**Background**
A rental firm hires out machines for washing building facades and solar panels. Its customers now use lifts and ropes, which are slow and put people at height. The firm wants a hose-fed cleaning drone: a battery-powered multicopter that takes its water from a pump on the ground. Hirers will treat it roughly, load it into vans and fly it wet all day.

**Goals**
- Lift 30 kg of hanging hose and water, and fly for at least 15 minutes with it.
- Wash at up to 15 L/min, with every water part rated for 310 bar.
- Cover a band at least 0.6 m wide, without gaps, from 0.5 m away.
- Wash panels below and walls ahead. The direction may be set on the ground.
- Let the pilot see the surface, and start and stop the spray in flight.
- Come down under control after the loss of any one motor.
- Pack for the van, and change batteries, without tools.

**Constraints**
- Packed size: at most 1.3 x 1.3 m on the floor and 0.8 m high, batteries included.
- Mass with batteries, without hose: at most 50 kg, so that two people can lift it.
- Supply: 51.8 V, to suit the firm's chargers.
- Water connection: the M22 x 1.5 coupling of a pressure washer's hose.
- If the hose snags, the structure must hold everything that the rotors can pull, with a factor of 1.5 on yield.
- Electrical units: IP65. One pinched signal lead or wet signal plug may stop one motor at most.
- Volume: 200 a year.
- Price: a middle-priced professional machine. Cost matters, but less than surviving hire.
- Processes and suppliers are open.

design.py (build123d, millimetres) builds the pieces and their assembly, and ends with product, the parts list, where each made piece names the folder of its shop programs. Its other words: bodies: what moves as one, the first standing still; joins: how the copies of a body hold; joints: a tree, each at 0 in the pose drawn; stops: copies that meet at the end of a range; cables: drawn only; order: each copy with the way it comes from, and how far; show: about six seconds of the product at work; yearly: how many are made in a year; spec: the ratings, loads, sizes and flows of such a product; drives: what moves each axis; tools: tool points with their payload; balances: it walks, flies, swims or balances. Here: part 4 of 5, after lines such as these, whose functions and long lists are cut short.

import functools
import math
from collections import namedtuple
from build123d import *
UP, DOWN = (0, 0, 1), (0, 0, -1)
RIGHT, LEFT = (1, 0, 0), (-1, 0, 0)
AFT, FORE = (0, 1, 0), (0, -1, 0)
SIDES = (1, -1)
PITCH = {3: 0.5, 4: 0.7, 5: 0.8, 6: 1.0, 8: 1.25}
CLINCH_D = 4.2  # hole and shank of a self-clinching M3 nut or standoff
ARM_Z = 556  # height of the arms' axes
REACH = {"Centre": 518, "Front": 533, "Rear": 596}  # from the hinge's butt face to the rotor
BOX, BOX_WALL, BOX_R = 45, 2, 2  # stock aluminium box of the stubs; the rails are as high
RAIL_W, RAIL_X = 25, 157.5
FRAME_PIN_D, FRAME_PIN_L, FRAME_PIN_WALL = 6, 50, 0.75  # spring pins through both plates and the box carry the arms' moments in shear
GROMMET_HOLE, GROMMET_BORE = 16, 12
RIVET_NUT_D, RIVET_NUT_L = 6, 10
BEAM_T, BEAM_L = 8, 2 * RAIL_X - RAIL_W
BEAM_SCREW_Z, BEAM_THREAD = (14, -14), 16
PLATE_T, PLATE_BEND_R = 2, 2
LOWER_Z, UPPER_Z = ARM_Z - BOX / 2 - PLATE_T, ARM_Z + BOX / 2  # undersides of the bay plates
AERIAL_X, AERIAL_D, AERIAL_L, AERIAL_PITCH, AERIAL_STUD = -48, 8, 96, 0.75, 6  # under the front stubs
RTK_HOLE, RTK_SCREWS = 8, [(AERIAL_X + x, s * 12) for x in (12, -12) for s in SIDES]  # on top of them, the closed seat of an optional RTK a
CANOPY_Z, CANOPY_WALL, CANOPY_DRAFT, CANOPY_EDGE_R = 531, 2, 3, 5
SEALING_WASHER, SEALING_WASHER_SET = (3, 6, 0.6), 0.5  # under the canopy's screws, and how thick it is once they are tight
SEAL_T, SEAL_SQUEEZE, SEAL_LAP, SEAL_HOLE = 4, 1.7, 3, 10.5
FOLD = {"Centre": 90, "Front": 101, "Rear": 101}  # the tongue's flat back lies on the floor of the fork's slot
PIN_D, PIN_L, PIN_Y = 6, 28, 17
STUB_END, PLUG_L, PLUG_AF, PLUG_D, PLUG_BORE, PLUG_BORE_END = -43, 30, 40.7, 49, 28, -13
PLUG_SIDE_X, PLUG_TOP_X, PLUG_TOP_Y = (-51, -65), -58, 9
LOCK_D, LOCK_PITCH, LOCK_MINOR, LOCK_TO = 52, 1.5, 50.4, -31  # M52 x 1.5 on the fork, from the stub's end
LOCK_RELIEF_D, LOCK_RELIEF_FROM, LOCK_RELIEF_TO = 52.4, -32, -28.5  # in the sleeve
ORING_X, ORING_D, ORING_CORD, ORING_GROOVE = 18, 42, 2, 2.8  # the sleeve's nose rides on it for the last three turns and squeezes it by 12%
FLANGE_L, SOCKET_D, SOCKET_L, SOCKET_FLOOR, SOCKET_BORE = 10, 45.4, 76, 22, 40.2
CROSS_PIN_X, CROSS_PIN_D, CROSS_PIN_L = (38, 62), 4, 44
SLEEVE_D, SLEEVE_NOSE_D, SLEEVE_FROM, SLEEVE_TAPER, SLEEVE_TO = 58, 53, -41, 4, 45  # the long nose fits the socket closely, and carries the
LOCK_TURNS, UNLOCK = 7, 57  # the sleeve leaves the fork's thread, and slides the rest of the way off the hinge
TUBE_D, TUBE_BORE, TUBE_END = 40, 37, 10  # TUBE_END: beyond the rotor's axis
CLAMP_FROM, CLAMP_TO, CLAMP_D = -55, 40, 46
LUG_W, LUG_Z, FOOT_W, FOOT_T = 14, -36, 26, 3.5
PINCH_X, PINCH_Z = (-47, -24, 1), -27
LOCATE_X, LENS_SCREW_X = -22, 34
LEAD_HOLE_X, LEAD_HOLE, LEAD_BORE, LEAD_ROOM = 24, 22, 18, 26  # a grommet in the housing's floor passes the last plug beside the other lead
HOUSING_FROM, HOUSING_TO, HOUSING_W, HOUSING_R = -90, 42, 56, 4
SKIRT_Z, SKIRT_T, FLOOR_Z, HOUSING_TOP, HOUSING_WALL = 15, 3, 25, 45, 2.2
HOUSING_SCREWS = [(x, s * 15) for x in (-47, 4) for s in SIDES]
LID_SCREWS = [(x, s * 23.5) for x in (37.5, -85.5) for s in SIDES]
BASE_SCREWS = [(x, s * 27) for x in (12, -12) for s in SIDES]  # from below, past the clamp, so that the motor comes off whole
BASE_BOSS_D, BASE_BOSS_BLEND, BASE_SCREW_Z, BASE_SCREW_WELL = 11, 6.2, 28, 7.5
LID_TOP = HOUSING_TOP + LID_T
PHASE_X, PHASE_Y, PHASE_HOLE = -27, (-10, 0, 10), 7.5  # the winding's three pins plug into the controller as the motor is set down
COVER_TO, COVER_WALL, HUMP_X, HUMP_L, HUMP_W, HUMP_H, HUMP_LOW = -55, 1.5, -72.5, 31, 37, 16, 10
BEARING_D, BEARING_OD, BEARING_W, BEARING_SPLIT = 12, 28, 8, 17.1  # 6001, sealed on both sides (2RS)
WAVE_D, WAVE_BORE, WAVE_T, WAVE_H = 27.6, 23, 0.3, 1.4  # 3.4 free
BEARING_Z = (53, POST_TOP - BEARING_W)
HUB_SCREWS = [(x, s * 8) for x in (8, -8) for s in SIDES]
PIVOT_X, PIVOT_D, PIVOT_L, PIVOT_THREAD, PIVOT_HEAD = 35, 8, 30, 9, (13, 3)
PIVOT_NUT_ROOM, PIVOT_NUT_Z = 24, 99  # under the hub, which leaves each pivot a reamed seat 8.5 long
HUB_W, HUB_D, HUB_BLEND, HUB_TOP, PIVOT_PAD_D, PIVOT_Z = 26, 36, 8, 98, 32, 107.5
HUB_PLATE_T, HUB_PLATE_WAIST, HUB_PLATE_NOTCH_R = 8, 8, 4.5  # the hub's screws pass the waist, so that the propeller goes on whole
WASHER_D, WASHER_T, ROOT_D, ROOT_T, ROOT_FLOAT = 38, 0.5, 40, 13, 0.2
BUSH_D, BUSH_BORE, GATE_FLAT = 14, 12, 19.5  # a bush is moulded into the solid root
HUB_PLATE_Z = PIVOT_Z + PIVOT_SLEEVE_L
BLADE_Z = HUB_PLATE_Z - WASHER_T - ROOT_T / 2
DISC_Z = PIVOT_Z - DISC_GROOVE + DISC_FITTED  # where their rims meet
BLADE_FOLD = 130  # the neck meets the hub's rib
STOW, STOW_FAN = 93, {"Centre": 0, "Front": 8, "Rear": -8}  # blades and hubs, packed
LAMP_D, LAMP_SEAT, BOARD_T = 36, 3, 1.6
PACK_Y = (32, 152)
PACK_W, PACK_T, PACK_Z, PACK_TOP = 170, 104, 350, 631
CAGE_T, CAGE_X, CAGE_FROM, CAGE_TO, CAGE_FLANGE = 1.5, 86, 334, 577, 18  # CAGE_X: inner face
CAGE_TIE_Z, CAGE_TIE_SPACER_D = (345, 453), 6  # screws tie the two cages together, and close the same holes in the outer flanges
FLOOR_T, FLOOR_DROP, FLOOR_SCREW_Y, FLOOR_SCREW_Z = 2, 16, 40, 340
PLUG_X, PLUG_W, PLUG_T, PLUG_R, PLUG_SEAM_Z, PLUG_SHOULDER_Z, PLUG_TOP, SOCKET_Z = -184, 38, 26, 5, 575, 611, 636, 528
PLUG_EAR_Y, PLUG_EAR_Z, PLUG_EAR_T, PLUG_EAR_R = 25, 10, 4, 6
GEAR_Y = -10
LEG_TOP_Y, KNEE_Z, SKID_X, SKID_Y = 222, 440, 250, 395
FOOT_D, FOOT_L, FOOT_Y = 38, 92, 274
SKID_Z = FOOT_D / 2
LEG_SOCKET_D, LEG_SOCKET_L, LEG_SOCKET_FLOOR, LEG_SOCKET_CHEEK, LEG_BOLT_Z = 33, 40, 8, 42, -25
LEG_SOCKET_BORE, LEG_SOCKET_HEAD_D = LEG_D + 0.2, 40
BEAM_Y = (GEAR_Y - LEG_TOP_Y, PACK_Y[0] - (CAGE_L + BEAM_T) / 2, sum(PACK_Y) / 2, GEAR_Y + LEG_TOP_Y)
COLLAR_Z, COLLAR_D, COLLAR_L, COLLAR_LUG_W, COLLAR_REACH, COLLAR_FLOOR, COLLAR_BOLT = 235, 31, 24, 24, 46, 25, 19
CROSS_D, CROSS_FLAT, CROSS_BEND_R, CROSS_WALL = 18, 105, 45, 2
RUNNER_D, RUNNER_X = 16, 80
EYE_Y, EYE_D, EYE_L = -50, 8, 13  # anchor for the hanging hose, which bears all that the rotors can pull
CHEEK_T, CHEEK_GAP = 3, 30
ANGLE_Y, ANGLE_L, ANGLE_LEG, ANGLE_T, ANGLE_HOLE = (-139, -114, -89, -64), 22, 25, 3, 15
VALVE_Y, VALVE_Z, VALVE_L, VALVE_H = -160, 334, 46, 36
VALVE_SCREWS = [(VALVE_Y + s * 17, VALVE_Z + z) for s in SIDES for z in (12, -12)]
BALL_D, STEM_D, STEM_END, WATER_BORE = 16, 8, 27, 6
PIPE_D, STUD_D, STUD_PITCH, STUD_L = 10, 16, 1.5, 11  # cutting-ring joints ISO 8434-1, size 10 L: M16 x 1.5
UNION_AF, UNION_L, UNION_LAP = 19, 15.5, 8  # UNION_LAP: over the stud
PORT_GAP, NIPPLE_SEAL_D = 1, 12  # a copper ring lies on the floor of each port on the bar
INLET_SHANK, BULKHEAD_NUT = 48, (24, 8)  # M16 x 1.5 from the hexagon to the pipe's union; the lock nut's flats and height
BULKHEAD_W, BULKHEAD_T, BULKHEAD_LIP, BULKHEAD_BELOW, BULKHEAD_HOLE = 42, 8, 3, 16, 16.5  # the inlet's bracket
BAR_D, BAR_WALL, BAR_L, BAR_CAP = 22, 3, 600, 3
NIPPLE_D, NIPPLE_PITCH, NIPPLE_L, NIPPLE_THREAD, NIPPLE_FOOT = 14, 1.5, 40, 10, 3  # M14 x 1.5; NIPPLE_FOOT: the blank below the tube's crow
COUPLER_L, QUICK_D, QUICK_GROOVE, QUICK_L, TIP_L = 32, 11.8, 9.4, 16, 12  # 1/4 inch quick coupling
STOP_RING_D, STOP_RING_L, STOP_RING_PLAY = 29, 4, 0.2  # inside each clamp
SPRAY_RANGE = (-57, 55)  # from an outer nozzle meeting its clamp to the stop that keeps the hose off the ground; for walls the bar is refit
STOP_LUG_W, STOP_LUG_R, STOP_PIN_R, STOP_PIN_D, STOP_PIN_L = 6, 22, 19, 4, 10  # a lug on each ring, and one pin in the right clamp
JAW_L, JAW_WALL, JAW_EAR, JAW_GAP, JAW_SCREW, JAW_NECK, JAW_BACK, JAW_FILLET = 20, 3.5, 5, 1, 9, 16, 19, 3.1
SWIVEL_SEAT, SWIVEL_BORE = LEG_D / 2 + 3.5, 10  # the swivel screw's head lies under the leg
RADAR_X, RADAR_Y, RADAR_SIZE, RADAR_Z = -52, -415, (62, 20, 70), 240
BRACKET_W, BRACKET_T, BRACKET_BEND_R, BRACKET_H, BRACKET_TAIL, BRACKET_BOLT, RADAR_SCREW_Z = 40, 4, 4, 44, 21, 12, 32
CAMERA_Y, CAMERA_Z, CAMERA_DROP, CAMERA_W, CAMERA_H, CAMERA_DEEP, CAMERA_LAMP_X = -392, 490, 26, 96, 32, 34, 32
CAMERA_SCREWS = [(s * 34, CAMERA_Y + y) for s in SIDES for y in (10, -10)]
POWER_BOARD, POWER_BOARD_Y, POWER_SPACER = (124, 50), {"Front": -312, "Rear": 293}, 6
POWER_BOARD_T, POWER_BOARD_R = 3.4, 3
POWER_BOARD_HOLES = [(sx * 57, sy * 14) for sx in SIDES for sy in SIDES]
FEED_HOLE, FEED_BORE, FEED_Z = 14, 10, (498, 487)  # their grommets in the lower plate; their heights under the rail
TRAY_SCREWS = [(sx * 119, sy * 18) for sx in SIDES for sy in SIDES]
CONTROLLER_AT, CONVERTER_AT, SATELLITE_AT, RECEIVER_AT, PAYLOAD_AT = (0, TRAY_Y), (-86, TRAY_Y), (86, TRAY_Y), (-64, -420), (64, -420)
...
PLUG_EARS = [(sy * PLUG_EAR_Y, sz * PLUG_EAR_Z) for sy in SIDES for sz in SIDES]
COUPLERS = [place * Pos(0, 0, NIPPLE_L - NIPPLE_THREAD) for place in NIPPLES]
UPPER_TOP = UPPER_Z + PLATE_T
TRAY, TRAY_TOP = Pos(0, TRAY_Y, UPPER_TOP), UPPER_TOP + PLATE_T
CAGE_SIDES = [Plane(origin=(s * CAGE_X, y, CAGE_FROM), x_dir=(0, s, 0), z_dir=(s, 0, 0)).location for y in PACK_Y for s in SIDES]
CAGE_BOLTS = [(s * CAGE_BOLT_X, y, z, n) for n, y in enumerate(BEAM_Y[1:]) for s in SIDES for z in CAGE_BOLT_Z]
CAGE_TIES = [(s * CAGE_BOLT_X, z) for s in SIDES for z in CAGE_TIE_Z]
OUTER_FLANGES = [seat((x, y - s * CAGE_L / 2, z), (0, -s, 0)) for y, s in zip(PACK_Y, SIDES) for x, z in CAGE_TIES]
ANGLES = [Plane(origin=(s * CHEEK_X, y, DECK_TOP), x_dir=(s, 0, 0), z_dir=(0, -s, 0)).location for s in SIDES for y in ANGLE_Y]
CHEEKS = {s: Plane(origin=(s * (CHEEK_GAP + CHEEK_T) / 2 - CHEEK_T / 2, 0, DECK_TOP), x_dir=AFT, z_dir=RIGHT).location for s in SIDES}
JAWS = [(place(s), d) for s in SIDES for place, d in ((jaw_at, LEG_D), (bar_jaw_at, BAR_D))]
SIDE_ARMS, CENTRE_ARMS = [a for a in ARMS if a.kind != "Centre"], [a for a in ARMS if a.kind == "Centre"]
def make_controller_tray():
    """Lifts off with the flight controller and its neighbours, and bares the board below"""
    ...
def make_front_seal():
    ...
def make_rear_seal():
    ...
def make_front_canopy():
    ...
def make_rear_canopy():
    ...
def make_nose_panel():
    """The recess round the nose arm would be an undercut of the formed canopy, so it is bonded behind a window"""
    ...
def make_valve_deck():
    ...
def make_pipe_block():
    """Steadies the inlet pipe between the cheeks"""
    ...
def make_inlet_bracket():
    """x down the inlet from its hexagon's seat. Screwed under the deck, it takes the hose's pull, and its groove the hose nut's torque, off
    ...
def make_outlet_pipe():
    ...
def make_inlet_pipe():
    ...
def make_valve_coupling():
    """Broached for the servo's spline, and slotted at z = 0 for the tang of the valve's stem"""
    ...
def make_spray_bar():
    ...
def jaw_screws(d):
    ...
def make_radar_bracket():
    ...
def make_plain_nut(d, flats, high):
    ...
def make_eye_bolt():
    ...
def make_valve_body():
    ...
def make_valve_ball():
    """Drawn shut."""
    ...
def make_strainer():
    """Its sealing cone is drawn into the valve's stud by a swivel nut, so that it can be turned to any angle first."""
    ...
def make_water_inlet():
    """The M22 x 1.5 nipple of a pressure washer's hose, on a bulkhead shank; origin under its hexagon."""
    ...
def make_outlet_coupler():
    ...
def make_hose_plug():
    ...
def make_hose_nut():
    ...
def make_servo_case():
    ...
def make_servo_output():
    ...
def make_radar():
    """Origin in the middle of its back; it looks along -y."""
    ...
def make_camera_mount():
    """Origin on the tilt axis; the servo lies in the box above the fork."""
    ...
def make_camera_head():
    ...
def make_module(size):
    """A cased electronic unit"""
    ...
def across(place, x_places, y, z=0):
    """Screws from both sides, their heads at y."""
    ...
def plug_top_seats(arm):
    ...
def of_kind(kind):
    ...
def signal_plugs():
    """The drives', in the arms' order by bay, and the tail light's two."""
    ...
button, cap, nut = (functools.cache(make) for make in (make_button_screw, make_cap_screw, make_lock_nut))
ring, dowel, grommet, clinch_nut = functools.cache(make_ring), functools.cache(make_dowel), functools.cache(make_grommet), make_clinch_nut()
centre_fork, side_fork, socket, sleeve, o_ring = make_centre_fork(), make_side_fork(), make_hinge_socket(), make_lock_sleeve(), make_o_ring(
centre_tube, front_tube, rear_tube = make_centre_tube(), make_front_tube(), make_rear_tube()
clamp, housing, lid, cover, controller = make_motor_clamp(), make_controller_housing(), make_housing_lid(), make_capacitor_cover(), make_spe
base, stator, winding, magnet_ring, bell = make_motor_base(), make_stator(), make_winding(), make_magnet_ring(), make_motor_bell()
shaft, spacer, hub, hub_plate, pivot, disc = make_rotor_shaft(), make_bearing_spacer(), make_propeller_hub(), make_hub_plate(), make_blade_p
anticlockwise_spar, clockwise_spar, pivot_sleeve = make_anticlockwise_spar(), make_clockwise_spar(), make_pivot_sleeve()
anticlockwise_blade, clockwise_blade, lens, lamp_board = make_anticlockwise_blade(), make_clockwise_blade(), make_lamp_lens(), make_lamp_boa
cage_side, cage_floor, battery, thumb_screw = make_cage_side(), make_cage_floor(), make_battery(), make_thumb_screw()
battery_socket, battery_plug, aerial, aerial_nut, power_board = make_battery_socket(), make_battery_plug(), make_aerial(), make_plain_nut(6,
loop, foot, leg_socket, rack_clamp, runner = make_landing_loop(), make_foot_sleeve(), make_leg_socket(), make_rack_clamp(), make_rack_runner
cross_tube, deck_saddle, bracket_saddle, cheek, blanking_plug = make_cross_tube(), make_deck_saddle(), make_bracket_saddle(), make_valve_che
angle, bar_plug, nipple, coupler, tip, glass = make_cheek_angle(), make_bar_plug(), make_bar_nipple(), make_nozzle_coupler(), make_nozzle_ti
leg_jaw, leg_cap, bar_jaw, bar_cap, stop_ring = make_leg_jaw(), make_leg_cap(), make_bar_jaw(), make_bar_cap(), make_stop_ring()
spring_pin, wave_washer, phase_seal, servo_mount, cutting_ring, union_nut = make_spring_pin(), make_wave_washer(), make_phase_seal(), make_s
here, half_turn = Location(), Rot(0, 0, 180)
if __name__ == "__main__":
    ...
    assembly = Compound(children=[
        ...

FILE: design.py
        *[Pos(p.X, p.Y, UPPER_TOP) * button(5, 60) for bay in BAYS for p in frame_bolts(bay)],  # Frame bolt
        *[seat((p.X, p.Y, LOWER_Z), DOWN) * nut(5) for bay in BAYS for p in frame_bolts(bay)],  # Frame nut
        *[Pos(p.X, p.Y, ARM_Z - FRAME_PIN_L / 2) * spring_pin for bay in BAYS for p in frame_pins(bay)],  # Frame pin
        bay_at("Front", UPPER_TOP) * make_front_seal(),  # Front seal-1
        bay_at("Rear", UPPER_TOP) * make_rear_seal(),  # Rear seal-1
        bay_at("Front") * make_front_canopy(),  # Front canopy-1
        bay_at("Rear") * make_rear_canopy(),  # Rear canopy-1
        NOSE_PANEL * make_nose_panel(),  # Nose panel-1
        *[bay_at(bay) * face.location * ring(*SEALING_WASHER) for bay in BAYS for face in canopy_screws(bay)],  # Canopy washer
        *[bay_at(bay) * face.offset(SEALING_WASHER_SET).location * button(3, 8) for bay in BAYS for face in canopy_screws(bay)],  # Canopy screw
        *[bay_at(bay) * (-face).offset(CANOPY_WALL + PLATE_T).location * clinch_nut for bay in BAYS for face in canopy_screws(bay)],  # Canopy nut

        *[hinge_at(a) * centre_fork for a in CENTRE_ARMS],  # Centre fork
        *[hinge_at(a) * side_fork for a in SIDE_ARMS],  # Side fork
        *[place * button(4, 8) for a in ARMS for place in across(root_at(a), PLUG_SIDE_X, BOX / 2)],  # Fork side screw
        *[place * button(5, 12) for a in ARMS for place in plug_top_seats(a)],  # Fork screw
        *[root_at(a) * seat((ORING_X, 0, 0), RIGHT) * o_ring for a in ARMS],  # Lock O-ring
        *[hinge_at(a) * Pos(0, PIN_Y, -PIN_L / 2) * dowel(PIN_D, PIN_L) for a in ARMS],  # Hinge pin
        *[hinge_at(a) * socket for a in ARMS],  # Hinge socket
        *[root_at(a) * sleeve for a in ARMS],  # Lock sleeve
        *[root_at(a) * centre_tube for a in of_kind("Centre")],  # Centre tube
        *[root_at(a) * front_tube for a in of_kind("Front")],  # Front tube
        *[root_at(a) * rear_tube for a in of_kind("Rear")],  # Rear tube
        *[root_at(a) * seat((x, -CROSS_PIN_L / 2, 0), AFT) * dowel(CROSS_PIN_D, CROSS_PIN_L) for a in ARMS for x in CROSS_PIN_X],  # Cross pin

        *[pod_at(a) * clamp for a in ARMS],  # Motor clamp
        *[pod_at(a) * seat((x, LUG_W / 2, PINCH_Z), AFT) * cap(4, 14) for a in ARMS for x in PINCH_X],  # Pinch screw
        *[place * button(3, 5) for a in ARMS for place in across(pod_at(a), [LOCATE_X], CLAMP_D / 2)],  # Locating screw
        *[plug_on(to_lamp(a), 4, BEND * BUS_LEAD_D - 3) * ring(SIGNAL_LEAD_D, *SIGNAL_PLUG) for a in ARMS],  # Lamp plug
        *[lens_at(a) * lens for a in ARMS],  # Lamp lens
        *[lens_at(a) * Pos(0, 0, LAMP_SEAT - BOARD_T) * lamp_board for a in ARMS],  # Lamp board
        *[place * button(3, 5) for a in ARMS for place in across(pod_at(a), [LENS_SCREW_X], CLAMP_D / 2)],  # Lens screw
        *[pod_at(a) * housing for a in ARMS],  # Controller housing
        *[pod_at(a) * Pos(LEAD_HOLE_X, 0, FLOOR_Z) * grommet(LEAD_HOLE, LEAD_BORE) for a in ARMS],  # Pod grommet
        *[pod_at(a) * Pos(*p, ESC_EAR_Z) * button(4, 12) for a in ARMS for p in HOUSING_SCREWS],  # Housing screw
        *[pod_at(a) * controller for a in ARMS],  # Speed controller
        *[pod_at(a) * Pos(PHASE_X, 0, HOUSING_TOP - SEAL_T) * phase_seal for a in ARMS],  # Phase seal
        *[pod_at(a) * Pos(0, 0, HOUSING_TOP) * lid for a in ARMS],  # Housing lid
        *[pod_at(a) * Pos(0, 0, LID_TOP) * cover for a in ARMS],  # Capacitor cover
        *[pod_at(a) * Pos(x, y, LID_TOP + COVER_WALL * (x < 0)) * button(3, 8) for a in ARMS for x, y in LID_SCREWS],  # Lid screw
        *[pod_at(a) * base for a in ARMS],  # Motor base
        *[pod_at(a) * seat((*p, BASE_SCREW_Z), DOWN) * cap(4, 25) for a in ARMS for p in BASE_SCREWS],  # Base screw
        *[pod_at(a) * stator for a in ARMS],  # Stator
        *[pod_at(a) * winding for a in ARMS],  # Winding
        *[pod_at(a) * Pos(0, 0, BEARING_Z[1] - WAVE_H) * wave_washer for a in ARMS],  # Bearing spring
        *[pod_at(a) * Pos(0, 0, z) * ring(BEARING_SPLIT, BEARING_OD, BEARING_W, BEARING_OD) for a in ARMS for z in BEARING_Z],  # Bearing outer ring
        *[rotor_at(a) * Pos(0, 0, z) * ring(BEARING_D, BEARING_SPLIT, BEARING_W, BEARING_D) for a in ARMS for z in BEARING_Z],  # Bearing inner ring
        *[rotor_at(a) * Pos(0, 0, BEARING_Z[0] + BEARING_W) * spacer for a in ARMS],  # Bearing spacer
        *[rotor_at(a) * shaft for a in ARMS],  # Rotor shaft
        *[rotor_at(a) * Pos(0, 0, BEARING_Z[0] - 1) * ring(5.3, 15, 1) for a in ARMS],  # Shaft washer
        *[rotor_at(a) * seat((0, 0, BEARING_Z[0] - 1), DOWN) * button(5, 12) for a in ARMS],  # Shaft screw
        *[rotor_at(a) * magnet_ring for a in ARMS],  # Magnet ring
        *[rotor_at(a) * bell for a in ARMS],  # Motor bell
        *[rotor_at(a) * hub for a in ARMS],  # Propeller hub

        *[rotor_at(a) * Pos(*p, HUB_TOP) * cap(4, 16) for a in ARMS for p in HUB_SCREWS],  # Hub screw
        *[place * ring(BUSH_BORE + 0.2, WASHER_D, WASHER_T) for a in ARMS for z in (PIVOT_Z + ROOT_FLOAT, HUB_PLATE_Z - WASHER_T) for place in pivots_at(a, z)],  # Blade washer
        *[place * anticlockwise_blade for a in ARMS if a.spin > 0 for place in pivots_at(a, BLADE_Z)],  # Anticlockwise blade
        *[place * clockwise_blade for a in ARMS if a.spin < 0 for place in pivots_at(a, BLADE_Z)],  # Clockwise blade
        *[place * anticlockwise_spar for a in ARMS if a.spin > 0 for place in pivots_at(a, BLADE_Z)],  # Anticlockwise spar
        *[place * clockwise_spar for a in ARMS if a.spin < 0 for place in pivots_at(a, BLADE_Z)],  # Clockwise spar
        *[place * ring(BUSH_BORE, BUSH_D, ROOT_T) for a in ARMS for place in pivots_at(a, BLADE_Z - ROOT_T / 2)],  # Blade bush
        *[rotor_at(a) * Pos(0, 0, HUB_PLATE_Z) * hub_plate for a in ARMS],  # Hub plate
        *[place * seat((0, 0, 0), out) * disc for a in ARMS for out in (DOWN, UP) for place in pivots_at(a, DISC_Z)],  # Pivot spring
        *[place * pivot_sleeve for a in ARMS for place in pivots_at(a, PIVOT_Z)],  # Pivot sleeve
        *[place * pivot for a in ARMS for place in pivots_at(a, HUB_PLATE_Z + HUB_PLATE_T - PIVOT_L)],  # Blade pivot
        *[place * seat((0, 0, 0), DOWN) * nut(6) for a in ARMS for place in pivots_at(a, PIVOT_NUT_Z)],  # Pivot nut

        *[place * cage_side for place in CAGE_SIDES],  # Cage side
        *[Pos(0, y, PACK_Z - FLOOR_T) * cage_floor for y in PACK_Y],  # Cage floor
        *[seat((x, y - BEAM_T / 2 - CAGE_T * (n > 0), z), FORE) * button(4, 20) for x, y, z, n in CAGE_BOLTS],  # Cage bolt
        *[seat((x, y + BEAM_T / 2 + CAGE_T * (n < 2), z), AFT) * nut(4) for x, y, z, n in CAGE_BOLTS],  # Cage nut
        *[seat((x, BEAM_Y[2] - BEAM_T / 2, z), AFT) * ring(3.2, CAGE_TIE_SPACER_D, BEAM_T) for x, z in CAGE_TIES],  # Tie spacer
        *[seat((x, BEAM_Y[2] - BEAM_T / 2 - CAGE_T, z), FORE) * button(3, 16) for x, z in CAGE_TIES],  # Cage tie
        *[seat((x, BEAM_Y[2] + BEAM_T / 2 + CAGE_T, z), AFT) * nut(3) for x, z in CAGE_TIES],  # Tie nut
        *[place * button(3, 8) for place in OUTER_FLANGES],  # Flange screw
        *[place * seat((0, 0, -CAGE_T), DOWN) * nut(3) for place in OUTER_FLANGES],  # Flange nut
        *[place * Pos(s * FLOOR_SCREW_Y, FLOOR_SCREW_Z - CAGE_FROM, CAGE_T) * button(3, 10) for place in CAGE_SIDES for s in SIDES],  # Floor screw
        *[place * seat((s * FLOOR_SCREW_Y, FLOOR_SCREW_Z - CAGE_FROM, -FLOOR_T), DOWN) * nut(3) for place in CAGE_SIDES for s in SIDES],  # Floor nut
        *[Pos(0, y, 0) * battery for y in PACK_Y],  # Battery
        *[place * Pos(0, ARM_Z - CAGE_FROM, CAGE_T) * thumb_screw for place in CAGE_SIDES],  # Battery screw
        *[seat((-RAIL_X - RAIL_W / 2, pack + y, ARM_Z + z), RIGHT) * ring(4, RIVET_NUT_D, RIVET_NUT_L) for pack in PACK_Y for y, z in PLUG_EARS],  # Rivet nut
        *[Pos(-RAIL_X - RAIL_W / 2, y, 0) * battery_socket for y in PACK_Y],  # Battery socket
        *[seat((-RAIL_X - RAIL_W / 2 - PLUG_EAR_T, pack + y, ARM_Z + z), LEFT) * button(4, 12) for pack in PACK_Y for y, z in PLUG_EARS],  # Socket screw
        *[Pos(PLUG_X, y, 0) * battery_plug for y in PACK_Y],  # Battery plug

        *[board_at(bay) * power_board for bay in BAYS],  # Distribution board
        *[board_at(bay, -POWER_SPACER - PLATE_T) * Pos(*p) * ring(3, CLINCH_D, POWER_SPACER + PLATE_T) for bay in BAYS for p in POWER_BOARD_HOLES],  # Board standoff
        *[board_at(bay, POWER_BOARD_T) * Pos(*p) * button(3, 8) for bay in BAYS for p in POWER_BOARD_HOLES],  # Board screw
        *[seat((p.X, p.Y, LOWER_Z), DOWN) * grommet(FEED_HOLE, FEED_BORE) for bay in BAYS for p in feed_pads(bay)],  # Feed grommet
        *[plug_on(into_arm(a, s), 1, BEND * DRIVE_LEAD_D) * ring(DRIVE_LEAD_D, *DRIVE_PLUG) for bay in BAYS for a in ARMS if a.bay == bay for s in SIDES],  # Drive plug
        *[place * ring(BUS_LEAD_D, *SIGNAL_PLUG) for place in signal_plugs()],  # Signal plug
        TRAY * make_controller_tray(),  # Controller tray-1
        *[TRAY * Pos(*p, PLATE_T) * button(3, 8) for p in TRAY_SCREWS],  # Tray screw
        *[TRAY * seat((*p, -PLATE_T), DOWN) * clinch_nut for p in TRAY_SCREWS],  # Tray nut
        Pos(*CONTROLLER_AT, TRAY_TOP) * make_module(CONTROLLER_SIZE),  # Flight controller-1
        Pos(*CONVERTER_AT, TRAY_TOP) * make_module(CONVERTER_SIZE),  # Power module-1
        Pos(*SATELLITE_AT, TRAY_TOP) * make_module(SATELLITE_SIZE),  # Satellite receiver-1
        Pos(*RECEIVER_AT, UPPER_TOP) * make_module(RECEIVER_SIZE),  # Radio receiver-1
        Pos(*PAYLOAD_AT, UPPER_TOP) * make_module(PAYLOAD_SIZE),  # Payload module-1
        seat((*TAIL_LIGHT_AT, LOWER_Z), DOWN) * make_module(TAIL_LIGHT_SIZE),  # Tail light-1
        *[stub_at(a) * seat((AERIAL_X, 0, -BOX / 2), DOWN) * aerial for a in of_kind("Front")],  # Aerial
        *[stub_at(a) * Pos(AERIAL_X, 0, BOX_WALL - BOX / 2) * aerial_nut for a in of_kind("Front")],  # Aerial nut
        *[stub_at(a) * Pos(AERIAL_X, 0, BOX / 2) * blanking_plug for a in of_kind("Front")],  # Blanking plug
        *[stub_at(a) * Pos(*p, BOX / 2) * button(3, 5) for a in of_kind("Front") for p in RTK_SCREWS],  # Blanking screw
        seat((*PAYLOAD_GROMMET, LOWER_Z), DOWN) * grommet(GROMMET_HOLE, GROMMET_BORE),  # Payload grommet-1
        CAMERA * make_camera_mount(),  # Camera mount-1
        CAMERA * make_camera_head(),  # Camera head-1
        CAMERA * seat((0, 4 - CAMERA_DEEP / 2, -CAMERA_DROP), FORE) * glass,  # Camera lens-1
        *[CAMERA * seat((s * CAMERA_LAMP_X, 4 - CAMERA_DEEP / 2, -CAMERA_DROP), FORE) * glass for s in SIDES],  # Camera lamp
        *[seat((*p, LOWER_Z - 3), DOWN) * button(3, 8) for p in CAMERA_SCREWS],  # Camera screw
        *[Pos(*p, LOWER_Z + PLATE_T) * clinch_nut for p in CAMERA_SCREWS],  # Camera nut

        *[GEAR * turn * loop for turn in (here, half_turn)],  # Landing loop
        *[GEAR * seat((sx * SKID_X, sy * FOOT_Y, SKID_Z), AFT) * foot for sx, sy in CORNERS],  # Foot sleeve
        *[leg_socket_at(*c) * leg_socket for c in CORNERS],  # Leg socket
        *[leg_socket_at(*c) * seat((LEG_SOCKET_HEAD_D / 2, 0, BOX / 2 + z), RIGHT) * button(4, 40) for c in CORNERS for z in BEAM_SCREW_Z],  # Leg socket screw
        *[leg_socket_at(*c) * seat((LEG_SOCKET_D / 2, 0, LEG_BOLT_Z), RIGHT) * button(4, 40) for c in CORNERS],  # Leg bolt
        *[leg_socket_at(*c) * seat((-LEG_SOCKET_D / 2, 0, LEG_BOLT_Z), LEFT) * nut(4) for c in CORNERS],  # Leg nut
        *[GEAR * collar_plane(*c).location * Rot(turn, 0, 0) * rack_clamp for c in CORNERS for turn in (0, 180)],  # Rack clamp
        *[GEAR * collar_plane(sx, sy).location * seat((COLLAR_BOLT, -sx * sy * COLLAR_LUG_W / 2, 0), (0, -sx * sy, 0)) * button(5, 35) for sx, sy in CORNERS],  # Rack bolt
        *[GEAR * collar_plane(sx, sy).location * seat((COLLAR_BOLT, sx * sy * COLLAR_LUG_W / 2, 0), (0, sx * sy, 0)) * nut(5) for sx, sy in CORNERS],  # Rack nut
        *[GEAR * turn * Pos(0, -RACK_Y, RACK_Z) * cross_tube for turn in (here, half_turn)],  # Cross tube
        *[Plane(origin=(s * RUNNER_X, GEAR_Y, RACK_Z), x_dir=AFT, z_dir=RIGHT).location * runner for s in SIDES],  # Rack runner
        BRACKET * make_radar_bracket(),  # Radar bracket-1
        *[BRACKET * Plane(origin=(s * BRACKET_BOLT, 0, -CROSS_D / 2), x_dir=AFT, z_dir=RIGHT).location * bracket_saddle for s in SIDES],  # Bracket saddle
        *[BRACKET * Pos(*p, BRACKET_T) * button(4, 12) for p in BRACKET_SCREWS],  # Bracket screw
        Pos(RADAR_X, RADAR_Y + RADAR_SIZE[1], RADAR_Z) * make_radar(),  # Radar-1
        *[BRACKET * seat((s * BRACKET_BOLT, BRACKET_T - BRACKET_REACH, RADAR_SCREW_Z), AFT) * button(4, 10) for s in SIDES],  # Radar screw
        BRACKET * Pos(0, COMPASS_Y, BRACKET_T) * make_module(COMPASS_SIZE),  # Compass-1

        Pos(0, 0, DECK_Z) * make_valve_deck(),  # Valve deck-1
        *[Plane(origin=(*p, RACK_Z), x_dir=RIGHT, z_dir=FORE).location * deck_saddle for p in SADDLES],  # Deck saddle
        *[Pos(*p, DECK_TOP) * button(4, 12) for p in SADDLE_SCREWS],  # Saddle screw
        seat((0, EYE_Y, DECK_Z), DOWN) * make_eye_bolt(),  # Hose eye-1
        Pos(0, EYE_Y, DECK_TOP) * make_plain_nut(EYE_D, 13, 6.8),  # Eye nut-1
        *[CHEEKS[s] * cheek for s in SIDES],  # Valve cheek
        *[place * angle for place in ANGLES],  # Cheek angle
        *[place * seat((ANGLE_T, ANGLE_HOLE, 0), RIGHT) * button(3, 6) for place in ANGLES],  # Cheek screw
        *[place * seat((ANGLE_HOLE, ANGLE_T, 0), AFT) * button(3, 6) for place in ANGLES],  # Deck screw
        VALVE * make_valve_body(),  # Valve body-1
        VALVE * make_valve_ball(),  # Valve ball-1
        *[seat((s * CHEEK_X, y, z), (s, 0, 0)) * button(4, 8) for s in SIDES for y, z in VALVE_SCREWS],  # Valve screw
        COUPLING * make_valve_coupling(),  # Valve coupling-1
        SERVO * make_servo_case(),  # Servo case-1
        SERVO * make_servo_output(),  # Servo output-1
        *[SERVO * Pos(*p, SERVO_EAR_T) * ring(3.2, 7, 0.5) for p in SERVO_HOLES],  # Servo washer
        *[SERVO * Pos(*p, SERVO_EAR_T + 0.5) * button(3, 8) for p in SERVO_HOLES],  # Servo screw
        *[SERVO * Pos(x, 0, 0) * servo_mount for x in SERVO_HOLE_X],  # Servo mount
        *[seat((s * CHEEK_X, y, z), (s, 0, 0)) * button(3, 8) for s in SIDES for y, z in MOUNT_SCREWS],  # Mount screw
        PIPES["Outlet"] * make_outlet_pipe(),  # Outlet pipe-1
        PIPES["Inlet"] * make_inlet_pipe(),  # Inlet pipe-1
        *[place * cutting_ring for place in UNIONS],  # Cutting ring
        *[place * union_nut for place in UNIONS],  # Union nut
        STRAINER * make_strainer(),  # Strainer-1
        VALVE * VALVE_STUDS[1] * union_nut,  # Strainer nut-1
        BLOCK * make_pipe_block(),  # Pipe block-1
        *[seat((s * CHEEK_X, y, z), (s, 0, 0)) * button(3, 8) for s in SIDES for y, z in BLOCK_SCREWS],  # Block screw
        WATER_INLET * make_water_inlet(),  # Water inlet-1
        BULKHEAD * make_inlet_bracket(),  # Inlet bracket-1
        WATER_INLET * seat((0, 0, -BULKHEAD_T), DOWN) * make_plain_nut(STUD_D, *BULKHEAD_NUT),  # Bulkhead nut-1
        *[place * button(5, 12) for place in BULKHEAD_SCREWS],  # Inlet bracket screw
        OUTLET * make_outlet_coupler(),  # Outlet coupler-1
        OUTLET * Pos(0, 0, COUPLER_L) * make_hose_plug(),  # Hose plug-1

        BAR * make_spray_bar(),  # Spray bar-1
        *[BAR * seat((s * BAR_L / 2, 0, 0), (s, 0, 0)) * bar_plug for s in SIDES],  # Bar plug
        *[place * stop_ring for place in STOP_RINGS],  # Stop ring
        *[place * nipple for place in NIPPLES],  # Bar nipple
        *[place * Pos(0, 0, NIPPLE_L) * ring(WATER_BORE, NIPPLE_SEAL_D, PORT_GAP) for place in NIPPLES],  # Nipple seal
        *[place * coupler for place in COUPLERS[:-1]],  # Nozzle coupler
        *[place * Pos(0, 0, COUPLER_L) * tip for place in COUPLERS[:-1]],  # Nozzle tip
        COUPLERS[-1] * make_hose_nut(),  # Hose nut-1
        *[jaw_at(s) * leg_jaw for s in SIDES],  # Leg jaw
        *[jaw_at(s) * half_turn * leg_cap for s in SIDES],  # Leg cap
        *[bar_jaw_at(s) * bar_jaw for s in SIDES],  # Bar jaw
        bar_jaw_at(1) * Pos(0, STOP_PIN_R, -JAW_L / 2 - STOP_RING_L) * dowel(STOP_PIN_D, STOP_PIN_L),  # Stop pin-1
        *[bar_jaw_at(s) * half_turn * bar_cap for s in SIDES],  # Bar cap
        *[jaw_at(s) * seat((0, SWIVEL_SEAT, 0), FORE) * button(5, 12) for s in SIDES],  # Swivel screw
        *[place * seat((x, -y - JAW_EAR, z), FORE) * cap(4, 12) for place, d in JAWS for x, y, z in jaw_screws(d)],  # Jaw screw
    ])


# ================================================================ product
ALUMINIUM, SHEET, STRONG, EXTRUDED, STAINLESS = "aluminium 6061-T6", "aluminium 5052-H32", "aluminium 7075-T6", "aluminium 6063-T6", "stainless steel 304"
BLACK, YELLOW, BLADE_GREY = "#17181b anodised", "#f4d800 plastic", "#4a5a70 plastic"


def made(material, finish, *names, **more):
    return {name: {"folder": name.lower().replace(" ", "_"), "material": material, "finish": finish, **more} for name in names}


def standard(size, *names):
    return {name: {"bought": size, "finish": "stainless steel"} for name in names}


def unit(bought, material, finish, grams, *threads, **more):
    return {"bought": bought, "material": material, "finish": finish, "grams": grams, **({"threads": list(threads)} if threads else {}), **more}


def thread(male, d, start, end, pitch=None):
    return {"male": male, "d": d, "pitch": pitch or PITCH[d], "from": list(start), "to": list(end)}


def tapped(d, place, depth, pitch=None):
    """A bought unit's tapped hole, in a face whose z looks outward."""
    return thread(False, d, place.position, spot(place, 0, 0, -depth), pitch)


def stud(mouth, length=STUD_L):
    """The thread of a cutting-ring joint's stud."""
    return thread(True, STUD_D, mouth.position, spot(mouth, 0, 0, -length), STUD_PITCH)


def copies(name, first, last=None):
    return [f"{name}-{n}" for n in range(first, (last or first) + 1)]


def share(name, count, i):
    """The copies of the arm or corner with that index."""
    return copies(name, i * count + 1, (i + 1) * count)


def of_arm(arm, **counts):
    return [copy for name, count in counts.items() for copy in share(name.replace("_", " "), count, ARMS.index(arm))]


def one(arm, name):
    return f"{name}-{ARMS.index(arm) + 1}"


def by_kind(arm, piece):
    return f"{arm.kind} {piece}-{of_kind(arm.kind).index(arm) + 1}"


def fork_of(arm):
    return f"Centre fork-{CENTRE_ARMS.index(arm) + 1}" if arm in CENTRE_ARMS else f"Side fork-{SIDE_ARMS.index(arm) + 1}"


def pinned_boxes(bay):
    return [*[by_kind(a, "stub") for a in ARMS if a.bay == bay], "Right rail-1", "Left rail-1"]


def blades_of(arm, piece="blade"):
    return share(f"{'Anticlockwise' if arm.spin > 0 else 'Clockwise'} {piece}", 2, [a for a in ARMS if a.spin == arm.spin].index(arm))


STATOR = "wound outrunner stator 9620, 36 slots, 100 rpm/V, 51.8 V, 5.4 N m continuous, 11 N m peak, potted up to its three 4 mm phase pins"
PACK = "lithium polymer battery 14S, 51.8 V, 36 Ah, in a hard case, IP65, with 300 A slow fuse, protection board and thermistor"
VALVE_NAME = "two-way ball valve DN6, 10 L studs, 315 bar, PTFE seats, stainless"
STRAINER_NAME = "angle strainer 10 L with swivel nut, 315 bar"
SERVO_NAME = "waterproof giant-scale servo, steel gears, IP67, 12 V, 180 deg, 12 N m"  # the valve takes about 3 N m at 310 bar
UNION_THREAD = thread(False, STUD_D, (0, 0, -UNION_LAP), (0, 0, 1.5), STUD_PITCH)
NOZZLE = "1/4 inch quick coupler M14 x 1.5 with 25 degree fan tip, size 01, 310 bar"
HOSE = "pressure hose DN6, 310 bar, with 1/4 inch quick coupler and M14 x 1.5 nut"
CAMERA_NAME = "waterproof 1080p camera with two lamps and tilt servo, IP65, 12 V 8 W"

PIECES = {
    **made(EXTRUDED, BLACK, "Right rail", "Left rail", "Centre stub", "Front stub", "Rear stub", "Motor clamp"),
    **made(ALUMINIUM, BLACK, "Rack clamp", "Deck saddle", "Bracket saddle", "Leg jaw", "Leg cap", "Bar jaw", "Bar cap"),
    **made(ALUMINIUM, BLACK, "Cross member", "Front lower plate", "Rear lower plate", "Controller housing", "Housing lid", "Motor base", "Motor bell", "Hinge socket"),
    **made(ALUMINIUM, BLACK, "Landing loop", "Leg socket", "Cross tube", "Rack runner", "Valve cheek", "Servo mount", "Pipe block"),
    **made(ALUMINIUM, BLACK, "Centre fork", "Side fork", threads=[thread(True, LOCK_D, (STUB_END, 0, 0), (LOCK_TO, 0, 0), LOCK_PITCH)]),
    **made(ALUMINIUM, BLACK, "Lock sleeve", threads=[thread(False, LOCK_D, (SLEEVE_FROM, 0, 0), (LOCK_RELIEF_FROM, 0, 0), LOCK_PITCH)]),
    **made(SHEET, BLACK, "Front upper plate", "Rear upper plate", "Controller tray", "Cage side", "Cage floor", "Radar bracket"),
    **made(STRONG, BLACK, "Propeller hub", "Hub plate", "Valve deck"),
    **made(ALUMINIUM, "aluminium", "Bearing spacer"),
    **made(EXTRUDED, "aluminium", "Cheek angle"),
    **made("stainless steel 303", "stainless steel", "Rotor shaft"),
    **made(STAINLESS, "stainless steel", "Spray bar", "Bar plug", "Stop ring", "Bar nipple", "Outlet pipe", "Inlet pipe"),
    **made("brass C360", "brass", "Valve coupling"),
    **made("ABS", YELLOW, "Front canopy", "Rear canopy", "Nose panel"),
    **made("ABS", "black plastic", "Capacitor cover"),
    **made("PA6-GF30", BLADE_GREY, "Anticlockwise blade", "Clockwise blade", "Anticlockwise spar", "Clockwise spar"),
    **made("PC", "#22e86a plastic", "Lamp lens"),
    **made("foam", "black rubber", "Front seal", "Rear seal", "Phase seal"),
    **made("rubber EPDM", "#22252b rubber", "Foot sleeve"),
    **made("FR4", "green", "Lamp board", "Distribution board"),
    **made("stainless steel 303", "stainless steel", "Pivot sleeve"),
    **made(ALUMINIUM, BLACK, "Inlet bracket"),
    # Screws without a lock nut go in with medium threadlocker, which the list of joins leaves out
    **standard("ISO7380 M3x5", "Lens screw", "Locating screw", "Blanking screw", "Spare hole screw"),
    **standard("ISO7380 M3x6", "Cheek screw", "Deck screw"),
    **standard("ISO7380 M3x8", "Lid screw", "Block screw", "Canopy screw", "Camera screw", "Flange screw", "Board screw", "Tray screw", "Servo screw", "Mount screw"),
    **standard("ISO7380 M3x10", "Floor screw"),
    **standard("ISO7380 M3x16", "Cage tie"),
    **standard("ISO7380 M4x8", "Fork side screw", "Valve screw"),
    **standard("ISO7380 M4x10", "Radar screw"),
    **standard("ISO7380 M4x12", "Saddle screw", "Bracket screw", "Socket screw", "Housing screw"),
    **standard("ISO7380 M4x20", "Cage bolt"),
    **standard("ISO7380 M4x35", "Rail screw"),
    **standard("ISO7380 M4x40", "Leg socket screw", "Leg bolt"),
    **standard("ISO7380 M5x12", "Fork screw", "Shaft screw", "Swivel screw", "Inlet bracket screw"),
    **standard("ISO7380 M5x35", "Rack bolt"),
    **standard("ISO7380 M5x60", "Frame bolt"),
    **standard("ISO4762 M4x12", "Jaw screw"),
    **standard("ISO4762 M4x14", "Pinch screw"),
    **standard("ISO4762 M4x16", "Hub screw"),
    **standard("ISO4762 M4x25", "Base screw"),
    **standard("CLINCH M3", "Canopy nut", "Camera nut", "Tray nut"),
    **standard("STANDOFF M3x8", "Board standoff"),
    **standard("ISO4035 M6x0.75", "Aerial nut"),
    **standard("ISO4035 M16x1.5", "Bulkhead nut"),
    **standard("ISO10511 M3", "Floor nut", "Tie nut", "Flange nut"),
    **standard("ISO10511 M4", "Cage nut", "Leg nut"),
    **standard("ISO7040 M5", "Frame nut", "Rack nut"),
    **standard("ISO7040 M6", "Pivot nut"),
    **standard("ISO4032 M8", "Eye nut"),
    **standard("ISO7089 M3", "Servo washer"),
    **standard(f"ISO2338 {PIN_D}x{PIN_L}", "Hinge pin"),
    **standard(f"ISO2338 {CROSS_PIN_D}x{CROSS_PIN_L}", "Cross pin"),
    **standard(f"ISO2338 {STOP_PIN_D}x{STOP_PIN_L}", "Stop pin"),
    **standard("BEARING 6001", "Bearing outer ring", "Bearing inner ring"),
    "Lock O-ring": {"bought": f"ORING {ORING_D}x{ORING_CORD}", "material": "rubber NBR"},
    "Shaft washer": unit("large washer ISO 7093 M5, 5.3 x 15 x 1", "stainless steel", "stainless steel", 1.2),
    "Blade washer": unit("ptfe washer 12.2 x 38 x 0.5", "PTFE", "black plastic", 1.1),
    "Blade bush": unit("plain bronze bush 12 x 14 x 13", "phosphor bronze", "brass", 4.6),
    "Bearing spring": unit("wave spring washer for bearing 6001, 27.6 x 23 x 0.3, 40 N", "spring steel", "blackened steel", 0.43, flexible=True),
    "Frame pin": unit("slotted spring pin ISO 13337, 6 x 50, stainless", "stainless steel", "stainless steel", 4.6),
    "Pivot spring": unit("disc spring, light series K, 27.7 x 17.3 x 0.4, 80 N", "stainless spring steel 301", "stainless steel", 1.15, flexible=True),
    "Cutting ring": unit("cutting ring ISO 8434-1, 10 L, stainless", "stainless steel", "stainless steel", 2.7),
    "Union nut": unit("union nut ISO 8434-1, 10 L, M16 x 1.5, stainless", "stainless steel", "stainless steel", 18, UNION_THREAD),

    "Nipple seal": unit("soft copper sealing washer 6 x 12 x 1", "copper", "copper", 0.76),
    "Canopy washer": unit("sealing washer EPDM, 3 x 6 x 0.6", "rubber EPDM", "black rubber", 0.02),
    "Blade pivot": unit("low-head shoulder screw 8 x 30, M6, stainless A4-80", "stainless steel", "stainless steel", 16.7, thread(True, 6, (0, 0, 0), (0, 0, -PIVOT_THREAD))),
    "Battery screw": unit("knurled thumb screw M5 x 10, with collar, head 20 x 11.5", "steel", "blackened steel", 15.4, thread(True, 5, (0, 0, 0), (0, 0, -10))),
    "Hose eye": unit("eye bolt DIN580 M8, 140 kg, stainless A2", "stainless steel", "stainless steel", 47, thread(True, EYE_D, (0, 0, 0), (0, 0, -EYE_L))),
    "Feed grommet": unit("rubber grommet for a 14 mm hole, 14 x 10, 2 mm panel", "rubber", "black rubber", 0.9, flexible=True),
    "Pod grommet": unit("rubber grommet for a 22 mm hole, 22 x 18, 2 mm panel", "rubber", "black rubber", 1.4, flexible=True),
    "Blanking plug": unit("rubber blanking plug for an 8 mm hole, 2 mm panel", "rubber", "black rubber", 0.3, flexible=True),
    **dict.fromkeys(("Rail grommet", "Payload grommet"), unit("rubber grommet for a 16 mm hole, 16 x 12, 2 mm panel", "rubber", "black rubber", 1, flexible=True)),
    "Rail spacer": unit("aluminium round spacer M4 x 23, plain, outside 7", "aluminium", "aluminium", 1.5),
    "Tie spacer": unit("aluminium round spacer M3 x 8, plain, outside 6", "aluminium", "aluminium", 0.44),
    "Frame spacer": unit("aluminium spacer tube 8 x 5.3, cut to 42.9", "aluminium", "aluminium", 3.3),
    "Rivet nut": unit("flush rivet nut M4, 6 x 10", "stainless steel", "stainless steel", 1.2, thread(False, 4, (0, 0, 0), (0, 0, RIVET_NUT_L))),  # drawn without the bulge that setting gives it
    **{f"{kind} tube": unit(f"carbon fibre tube 40 x 37, {REACH[kind] + TUBE_END - SOCKET_FLOOR} long", "carbon fibre", "#1b2029 plastic", round(0.28 * REACH[kind])) for kind in REACH},
    "Stator": unit(STATOR, "electrical steel", "dark grey paint", 290),
    "Winding": unit(STATOR, "copper", "copper", 195),  # with 25 g of resin
    "Magnet ring": unit("magnet ring for an outrunner motor 9620, 42 poles", "steel", "#17181b paint", 175),
    "Speed controller": unit("potted field-oriented speed controller 14S, 51.8 V, 80 A, 120 A peak, IP67, with opto-isolated PWM input, phase sockets, 10 AWG leads and 12 V lamp output", "epoxy", "black plastic", 120),
    "Battery": unit(PACK, "ABS", "#c9d6e6 plastic", 7000, *[tapped(5, seat((s * CAGE_X, 0, ARM_Z), (s, 0, 0)), 12) for s in SIDES]),
    "Battery socket": unit("keyed anti-spark battery connector, socket with recessed touch-proof pins and sealed terminals, 2 poles, 300 A, 500 A peak, IP65 when mated", "PA6", "black plastic", 55),
    "Battery plug": unit("keyed anti-spark battery connector, plug with shrouded female contacts, 2 poles, 300 A, 500 A peak, IP65 when mated", "PA6", "black plastic", 60),
    "Drive plug": unit("sealed 6 mm bullet connector, mated pair, 120 A, IP67", "brass", "black plastic", 9),  # plus and minus have opposite genders
    **dict.fromkeys(("Signal plug", "Lamp plug"), unit("keyed and latched inline connector, mated pair, 4 poles, IP67", "PA6", "black plastic", 1.5)),
    "Flight controller": unit("flight controller with inertial sensors, barometer and 8 short-proof PWM outputs, IP67, 12 V 5 W", "aluminium", "dark grey paint", 90),
    "Power module": unit("potted power module with fuse, 51.8 V to 12 V 3 A, IP67", "aluminium", "dark grey paint", 45),
    "Payload module": unit("potted payload module with a fuse for each outlet, 51.8 V to 12 V 10 A, IP67", "aluminium", "dark grey paint", 50),
    "Compass": unit("potted three-axis compass, CAN, IP67, 5 V 0.2 W", "epoxy", "black plastic", 10),
    "Satellite receiver": unit("satellite receiver, CAN, IP67, 5 V 1 W", "ABS", "black plastic", 40),
    "Radio receiver": unit("2.4 GHz control and video link, with a camera port for video, tilt and lamps, IP67, 12 V 4 W", "aluminium", "dark grey paint", 40),
    "Tail light": unit("potted status light, IP65, opto-isolated PWM input, 51.8 V 1 W", "PC", "white plastic", 10),
    "Aerial": unit("2.4 GHz rod aerial, M6 x 0.75 stud", "TPE", "black plastic", 12, thread(True, 6, (0, 0, 0), (0, 0, -AERIAL_STUD), AERIAL_PITCH)),
    "Radar": unit("obstacle radar 24 GHz, 2 to 30 m, CAN, IP67, 12 V 3 W", "ABS", "#1d1f24 plastic", 110, *[tapped(4, seat((s * BRACKET_BOLT, 0, BRACKET.position.Z + RADAR_SCREW_Z - RADAR_Z), AFT), 8) for s in SIDES]),
    "Camera mount": unit(CAMERA_NAME, "ABS", "black plastic", 55),
    "Camera head": unit(CAMERA_NAME, "ABS", "black plastic", 90),
    "Camera lens": unit(CAMERA_NAME, "glass", "#30363f plastic", 1.5),
    "Camera lamp": unit(CAMERA_NAME, "glass", "white plastic", 1.5),
    "Valve body": unit(
        VALVE_NAME, "stainless steel", "stainless steel", 370,
        *[stud(mouth) for mouth in VALVE_STUDS],
        *[tapped(4, seat((s * CHEEK_GAP / 2, y - VALVE_Y, z - VALVE_Z), (s, 0, 0)), 8) for s in SIDES for y, z in VALVE_SCREWS],
    ),
    "Valve ball": unit(VALVE_NAME, "stainless steel", "stainless steel", 24),
    "Servo case": unit(SERVO_NAME, "aluminium", "black plastic", 173),
    "Servo output": unit(SERVO_NAME, "steel", "stainless steel", 2.4),
    "Strainer": unit(STRAINER_NAME, "brass", "brass", 130, stud(STRAINER_STUD)),
    "Strainer nut": unit(STRAINER_NAME, "stainless steel", "stainless steel", 18, UNION_THREAD),
    "Water inlet": unit("bulkhead pressure washer nipple M22 x 1.5 to 10 L, 310 bar", "brass", "brass", 151, stud(INLET_STUD, INLET_SHANK)),
    "Outlet coupler": unit(HOSE, "brass", "brass", 72, stud(STUD_BEHIND)),
    "Hose plug": unit(HOSE, "stainless steel", "stainless steel", 60),
    "Hose nut": unit(HOSE, "stainless steel", "stainless steel", 62, tapped(NIPPLE_D, seat((0, 0, 0), DOWN), NIPPLE_THREAD + PORT_GAP, NIPPLE_PITCH)),
    "Nozzle coupler": unit(NOZZLE, "brass", "brass", 52, tapped(NIPPLE_D, seat((0, 0, 0), DOWN), NIPPLE_THREAD + PORT_GAP, NIPPLE_PITCH)),
    "Nozzle tip": unit(NOZZLE, "stainless steel", "#1fd463 plastic", 14),
}

SPRAY_BAR = ["Spray bar-1", *copies("Bar plug", 1, 2), *copies("Stop ring", 1, 2), *copies("Bar nipple", 1, 6), *copies("Nipple seal", 1, 6), *copies("Nozzle coupler", 1, 5), *copies("Nozzle tip", 1, 5), "Hose nut-1"]
BODIES = {"frame": ["Right rail-1", "Left rail-1"]}
JOINS, JOINTS, STOPS, DRIVES = [], [], [], []


def parked(arm):
    """The rotor's angle that sets its hub across the arm; the side arms' blades fan apart to pass each other's hubs."""
    return arm.spin * (arm.heading + 90 + arm.fold * STOW_FAN[arm.kind] - arm.blades) % 360


def stowed(arm):
    """Both blades lie back along the arm."""
    return {f"{arm.name} rotor": parked(arm), f"{arm.name} blade 1": STOW, f"{arm.name} blade 2": -STOW}


def folded(arm):
    return {f"{arm.name} lock.slide": UNLOCK, **stowed(arm), f"{arm.name} fold": FOLD[arm.kind]}


def before_folding(arm):
    """The nose and tail arms fold across the places of the right arms, so these go first."""
    first = [a for a in SIDE_ARMS if a.bay == arm.bay and a.rotor[0] > 0] if arm in CENTRE_ARMS else []
    return {**{joint: value for a in first for joint, value in folded(a).items()}, f"{arm.name} lock.slide": UNLOCK, **stowed(arm)}


for arm in ARMS:
    name, blades, spars, rotor_axis = arm.name, blades_of(arm), blades_of(arm, "spar"), list(spot(pod_at(arm), 0, 0, BLADE_Z))
    to_pod = REACH[arm.kind] + HOUSING_FROM - SLEEVE_TO
    BODIES[f"{name} arm"] = [by_kind(arm, "tube"), one(arm, "Lock O-ring"), *of_arm(
        arm, Hinge_socket=1, Cross_pin=2, Motor_clamp=1, Pinch_screw=3, Locating_screw=2, Lamp_lens=1, Lamp_board=1, Lens_screw=2, Controller_housing=1, Pod_grommet=1, Housing_screw=4,
        Speed_controller=1, Housing_lid=1, Capacitor_cover=1, Lid_screw=4, Motor_base=1, Base_screw=4, Stator=1, Winding=1, Bearing_outer_ring=2, Bearing_spring=1, Phase_seal=1, Lamp_plug=1,
    )]
    BODIES[f"{name} sleeve"] = of_arm(arm, Lock_sleeve=1)
    BODIES[f"{name} rotor"] = of_arm(
        arm, Rotor_shaft=1, Bearing_inner_ring=2, Bearing_spacer=1, Shaft_washer=1, Shaft_screw=1, Magnet_ring=1, Motor_bell=1, Propeller_hub=1, Hub_screw=4,
        Blade_washer=4, Hub_plate=1, Pivot_spring=4, Pivot_sleeve=2, Blade_pivot=2, Pivot_nut=2,
    )
    JOINS += [
        [one(arm, "Hinge pin"), fork_of(arm), "press"], [by_kind(arm, "tube"), one(arm, "Hinge socket"), "glue"], [one(arm, "Motor clamp"), by_kind(arm, "tube"), "clamp"],
        *[[pin, one(arm, "Hinge socket"), "press"] for pin in of_arm(arm, Cross_pin=2)], [fork_of(arm), by_kind(arm, "stub"), "glue"],
        [one(arm, "Lamp board"), one(arm, "Lamp lens"), "glue"], [one(arm, "Phase seal"), one(arm, "Housing lid"), "glue"],
        [of_arm(arm, Bearing_outer_ring=2)[0], one(arm, "Motor base"), "press"], [one(arm, "Stator"), one(arm, "Motor base"), "glue"],
        [one(arm, "Magnet ring"), one(arm, "Motor bell"), "glue"], [one(arm, "Motor bell"), one(arm, "Rotor shaft"), "glue"],
        *[[*pair, "overmould"] for pair in (*zip(spars, of_arm(arm, Blade_bush=2)), *zip(blades, spars), *zip(blades, of_arm(arm, Blade_bush=2)))],
    ]
    JOINTS += [
        {"name": f"{name} fold", "type": "hinge", "on": "frame", "moves": f"{name} arm", "at": list(spot(hinge_at(arm), 0, PIN_Y, 0)), "axis": [0, 0, arm.fold], "range": [0, FOLD[arm.kind]], "after": before_folding(arm)},
        # The sleeve is a union nut: it turns and slides on the arm and folds with it, and its thread is on the fork
        {"name": f"{name} lock", "type": "turn-slide", "on": f"{name} arm", "moves": f"{name} sleeve", "at": list(root_at(arm).position), "axis": list(way(root_at(arm), RIGHT)), "range": {"slide": [0, to_pod], "turn": [0, 360 * LOCK_TURNS]}, "holds_by": [one(arm, "Lock O-ring"), one(arm, "Lock sleeve")]},
        {"name": f"{name} rotor", "type": "hinge", "on": f"{name} arm", "moves": f"{name} rotor", "at": rotor_axis, "axis": [0, 0, arm.spin]},
    ]
    STOPS += [{"joint": f"{name} lock.slide", "at": end, "between": [one(arm, "Lock sleeve"), one(arm, piece)]} for end, piece in ((0, "Hinge socket"), (to_pod, "Controller housing"))]
    STOPS += [{"joint": f"{name} fold", "at": end, "between": [one(arm, "Hinge socket"), fork_of(arm)]} for end in (0, FOLD[arm.kind])]
    DRIVES.append({"joint": f"{name} rotor", "by": [one(arm, "Stator"), one(arm, "Magnet ring")], "rated": 5.4, "peak": 11, "speed": 4200 * 6})
    for n, (copy, washer, place) in enumerate(zip(blades, of_arm(arm, Blade_washer=4), pivots_at(arm, BLADE_Z)), 1):
        BODIES[f"{name} blade {n}"] = [copy, spars[n - 1], of_arm(arm, Blade_bush=2)[n - 1]]
        JOINTS.append({"name": f"{name} blade {n}", "type": "hinge", "on": f"{name} rotor", "moves": f"{name} blade {n}", "at": list(place.position), "axis": list(UP), "range": [-BLADE_FOLD, BLADE_FOLD], "holds_by": [washer, copy]})

BODIES |= {"spray bar": SPRAY_BAR, "valve": ["Valve ball-1", "Valve coupling-1", "Servo output-1"], "camera": ["Camera head-1", "Camera lens-1", *copies("Camera lamp", 1, 2)]}
JOINTS += [
    {"name": "spray angle", "type": "hinge", "on": "frame", "moves": "spray bar", "at": list(BAR.position), "axis": list(LEFT), "range": list(SPRAY_RANGE), "holds_by": ["Bar cap-1", "Spray bar-1"]},
    {"name": "valve", "type": "hinge", "on": "frame", "moves": "valve", "at": list(VALVE.position), "axis": list(UP), "range": [0, 90]},
    {"name": "camera tilt", "type": "hinge", "on": "frame", "moves": "camera", "at": list(CAMERA.position), "axis": list(LEFT), "range": [-90, 20]},
]
STOPS.append({"joint": "spray angle", "at": SPRAY_RANGE[1], "between": ["Stop ring-1", "Stop pin-1"]})
DRIVES += [
    {"joint": "valve", "by": ["Servo case-1", "Servo output-1"], "rated": 4, "peak": 12, "speed": 300},
    {"joint": "camera tilt", "by": ["Camera mount-1", "Camera head-1"], "rated": 0.1, "peak": 0.3, "speed": 120},
]
JOINS += [
    *[[f"{bay} seal-1", f"{bay} upper plate-1", "glue"] for bay in BAYS],
    *[[f"{name}-1", "Controller tray-1", "glue"] for name in ("Flight controller", "Power module", "Satellite receiver")],  # foam tape, which peels off
    *[[f"{name}-1", "Front upper plate-1", "glue"] for name in ("Radio receiver", "Payload module")],  # likewise
    ["Tail light-1", "Rear lower plate-1", "glue"], ["Compass-1", "Radar bracket-1", "glue"],
    *[[f"Frame pin-{n}", box, "press"] for n, box in enumerate([box for bay in BAYS for box in pinned_boxes(bay) for _ in SIDES], 1)],
    *[[f"Cutting ring-{2 * i + n}", f"{kind} pipe-1", "crimp"] for i, kind in enumerate(PIPES) for n in (1, 2)],
    ["Nose panel-1", "Front canopy-1", "glue"], *[[nut, "Left rail-1", "crimp"] for nut in copies("Rivet nut", 1, 8)],
    *[[nut, f"{bay} upper plate-1", "press"] for i, bay in enumerate(BAYS) for nut in share("Canopy nut", 4, i)],
    *[[standoff, f"{bay} lower plate-1", "press"] for i, bay in enumerate(BAYS) for standoff in share("Board standoff", 4, i)],
    *[[nut, "Front upper plate-1", "press"] for nut in copies("Tray nut", 1, 4)], *[[nut, "Front lower plate-1", "press"] for nut in copies("Camera nut", 1, 4)],
    *[[f"Battery plug-{n}", f"Battery socket-{n}", "press"] for n in (1, 2)],  # sprung contacts, pulled apart by hand
    *[[f"Foot sleeve-{n + 1}", f"Landing loop-{n // 2 + 1}", "glue"] for n in range(4)],
    *[[f"Rack clamp-{n + 1}", f"Landing loop-{n // 4 + 1}", "clamp"] for n in range(8)],
    *[[f"Leg cap-{n}", f"Landing loop-{n}", "clamp"] for n in (1, 2)], ["Stop pin-1", "Bar jaw-1", "press"],
    *[[runner, tube, "weld"] for runner in copies("Rack runner", 1, 2) for tube in copies("Cross tube", 1, 2)],  # TIG with 4643 filler; the welded rack is solution treated, straightened and aged to T6 as one
    *[[copy, "Spray bar-1", "weld"] for copy in copies("Bar plug", 1, 2) + copies("Stop ring", 1, 2) + copies("Bar nipple", 1, 6)],
]


# ---------------------------------------------------------------- order of assembly
def put(pieces, direction=UP, travel=30, **more):
    return {"put": [pieces] if isinstance(pieces, str) else pieces, "from": list(direction), "travel": travel, **more}


def group(name, first, *steps):
    return {"group": name, "steps": [{"put": [first] if isinstance(first, str) else first}, *steps]}


def one_by_one(pieces, direction):
    return [put(piece, direction, 14) for piece in pieces]


def from_both_sides(pieces, direction, travel=30):
    """The first half of the pieces comes from direction, the rest from the other side."""
    half = len(pieces) // 2
    return [put(pieces[:half], direction, travel), put(pieces[half:], -Vector(direction), travel)]


def all_arms(**counts):
    return [copy for arm in ARMS for copy in of_arm(arm, **counts)]


def root_steps(arm):
    out, side = way(root_at(arm), RIGHT), way(root_at(arm), AFT)
    steps = [put(by_kind(arm, "stub"), UP, 60)]
    if arm.kind == "Front":
        i = of_kind("Front").index(arm)
        steps += [put(share("Aerial nut", 1, i), out, 60), put(share("Aerial", 1, i), DOWN, 10), put(share("Blanking plug", 1, i), UP, 8), put(share("Blanking screw", 4, i), UP, 8)]
    return [*steps, put(fork_of(arm), out, 40), *from_both_sides(of_arm(arm, Fork_side_screw=4), side, 12)]


def plate_groups(bay):
    """Nuts and standoffs are pressed into the plates on the bench."""
    i, front = BAYS.index(bay), bay == "Front"
    tabs = [put(nut, -way(bay_at(bay), face.z_dir), 5) for nut, face in zip(share("Canopy nut", 4, i), canopy_screws(bay))]
    return [
        group(f"{bay} lower", f"{bay} lower plate-1", put(share("Board standoff", 4, i), DOWN, 12), *[put(copies("Camera nut", 1, 4), UP, 5)] * front),
        group(f"{bay} upper", f"{bay} upper plate-1", *tabs, *[put(copies("Tray nut", 1, 4), DOWN, 5)] * front),
    ]


def arm_steps(arm):
    """The controller's leads are threaded down the arm with their plugs; the lens goes on last, once its own plug is mated."""
    out, side, name = way(root_at(arm), RIGHT), way(root_at(arm), AFT), arm.name
    return [
        group(
            f"{name} tube", one(arm, "Hinge socket"), put(one(arm, "Lock O-ring"), out, 70), put(by_kind(arm, "tube"), out, 70), put(of_arm(arm, Cross_pin=2), side, 50),
        ),
        put(f"@{name} tube", out, 30), put(one(arm, "Hinge pin"), UP, 45), put(one(arm, "Lock sleeve"), out, REACH[arm.kind] + 60),
        group(
            f"{name} pod", one(arm, "Motor clamp"), put(one(arm, "Controller housing")), put(one(arm, "Pod grommet"), UP, 8), put(one(arm, "Speed controller")), put(of_arm(arm, Housing_screw=4)),
            put(one(arm, "Phase seal")), put(one(arm, "Housing lid")), put(one(arm, "Capacitor cover")), put(of_arm(arm, Lid_screw=4)),
        ),
        put(f"@{name} pod", out, 110), *from_both_sides(of_arm(arm, Locating_screw=2), side, 10), put(of_arm(arm, Pinch_screw=3), side, 18),
        group(f"{name} lamp", one(arm, "Lamp lens"), put(one(arm, "Lamp board"), -out, 20)),
        put(one(arm, "Lamp plug"), out, 70), put(f"@{name} lamp", out, 15), *from_both_sides(of_arm(arm, Lens_screw=2), side, 8),
    ]


def motor_group(arm):
    """Built, balanced and run on the bench; the shaft is in its bearing before the magnets reach the stator."""
    lower_bearing, upper_bearing = zip(of_arm(arm, Bearing_outer_ring=2), of_arm(arm, Bearing_inner_ring=2))
    return group(
        f"{arm.name} motor", one(arm, "Motor base"), put(list(lower_bearing), DOWN, 18), put(of_arm(arm, Bearing_spacer=1, Bearing_spring=1)), put(list(upper_bearing), UP, 12),
        put(of_arm(arm, Stator=1, Winding=1), UP, 50),
        group(f"{arm.name} bell", one(arm, "Motor bell"), put(one(arm, "Rotor shaft"), DOWN, 25), put(one(arm, "Magnet ring"), DOWN)),
        put(f"@{arm.name} bell", UP, 32), put(one(arm, "Shaft washer"), DOWN, 10), put(one(arm, "Shaft screw"), DOWN, 20),
    )


def propeller_group(arm):
    washers, springs = of_arm(arm, Blade_washer=4), of_arm(arm, Pivot_spring=4)
    return group(
        f"{arm.name} propeller", one(arm, "Propeller hub"), *one_by_one([springs[:2], springs[2:], of_arm(arm, Pivot_sleeve=2)], UP), put(washers[:2]),
        *[group(copy, bush, put(inner, UP, 12), put(copy, UP, 40)) for copy, inner, bush in zip(blades_of(arm), blades_of(arm, "spar"), of_arm(arm, Blade_bush=2))],
        put([f"@{copy}" for copy in blades_of(arm)], UP, 40), put(washers[2:]),
        put(one(arm, "Hub plate")), put(of_arm(arm, Blade_pivot=2), UP, 45), put(of_arm(arm, Pivot_nut=2), DOWN, 14),
    )


def plug_step(bay, pieces, back=11):
    """They are mated in the upper plate's window."""
    return {"put": pieces, "path": [list(way(board_at(bay), AFT) * back), [0, 0, 45]]}


def gear_side(n):
    loop = f"Landing loop-{n}"
    return group(f"gear side {n}", loop, *[{"put": [sleeve], "along": loop} for sleeve in share("Foot sleeve", 2, n - 1)])
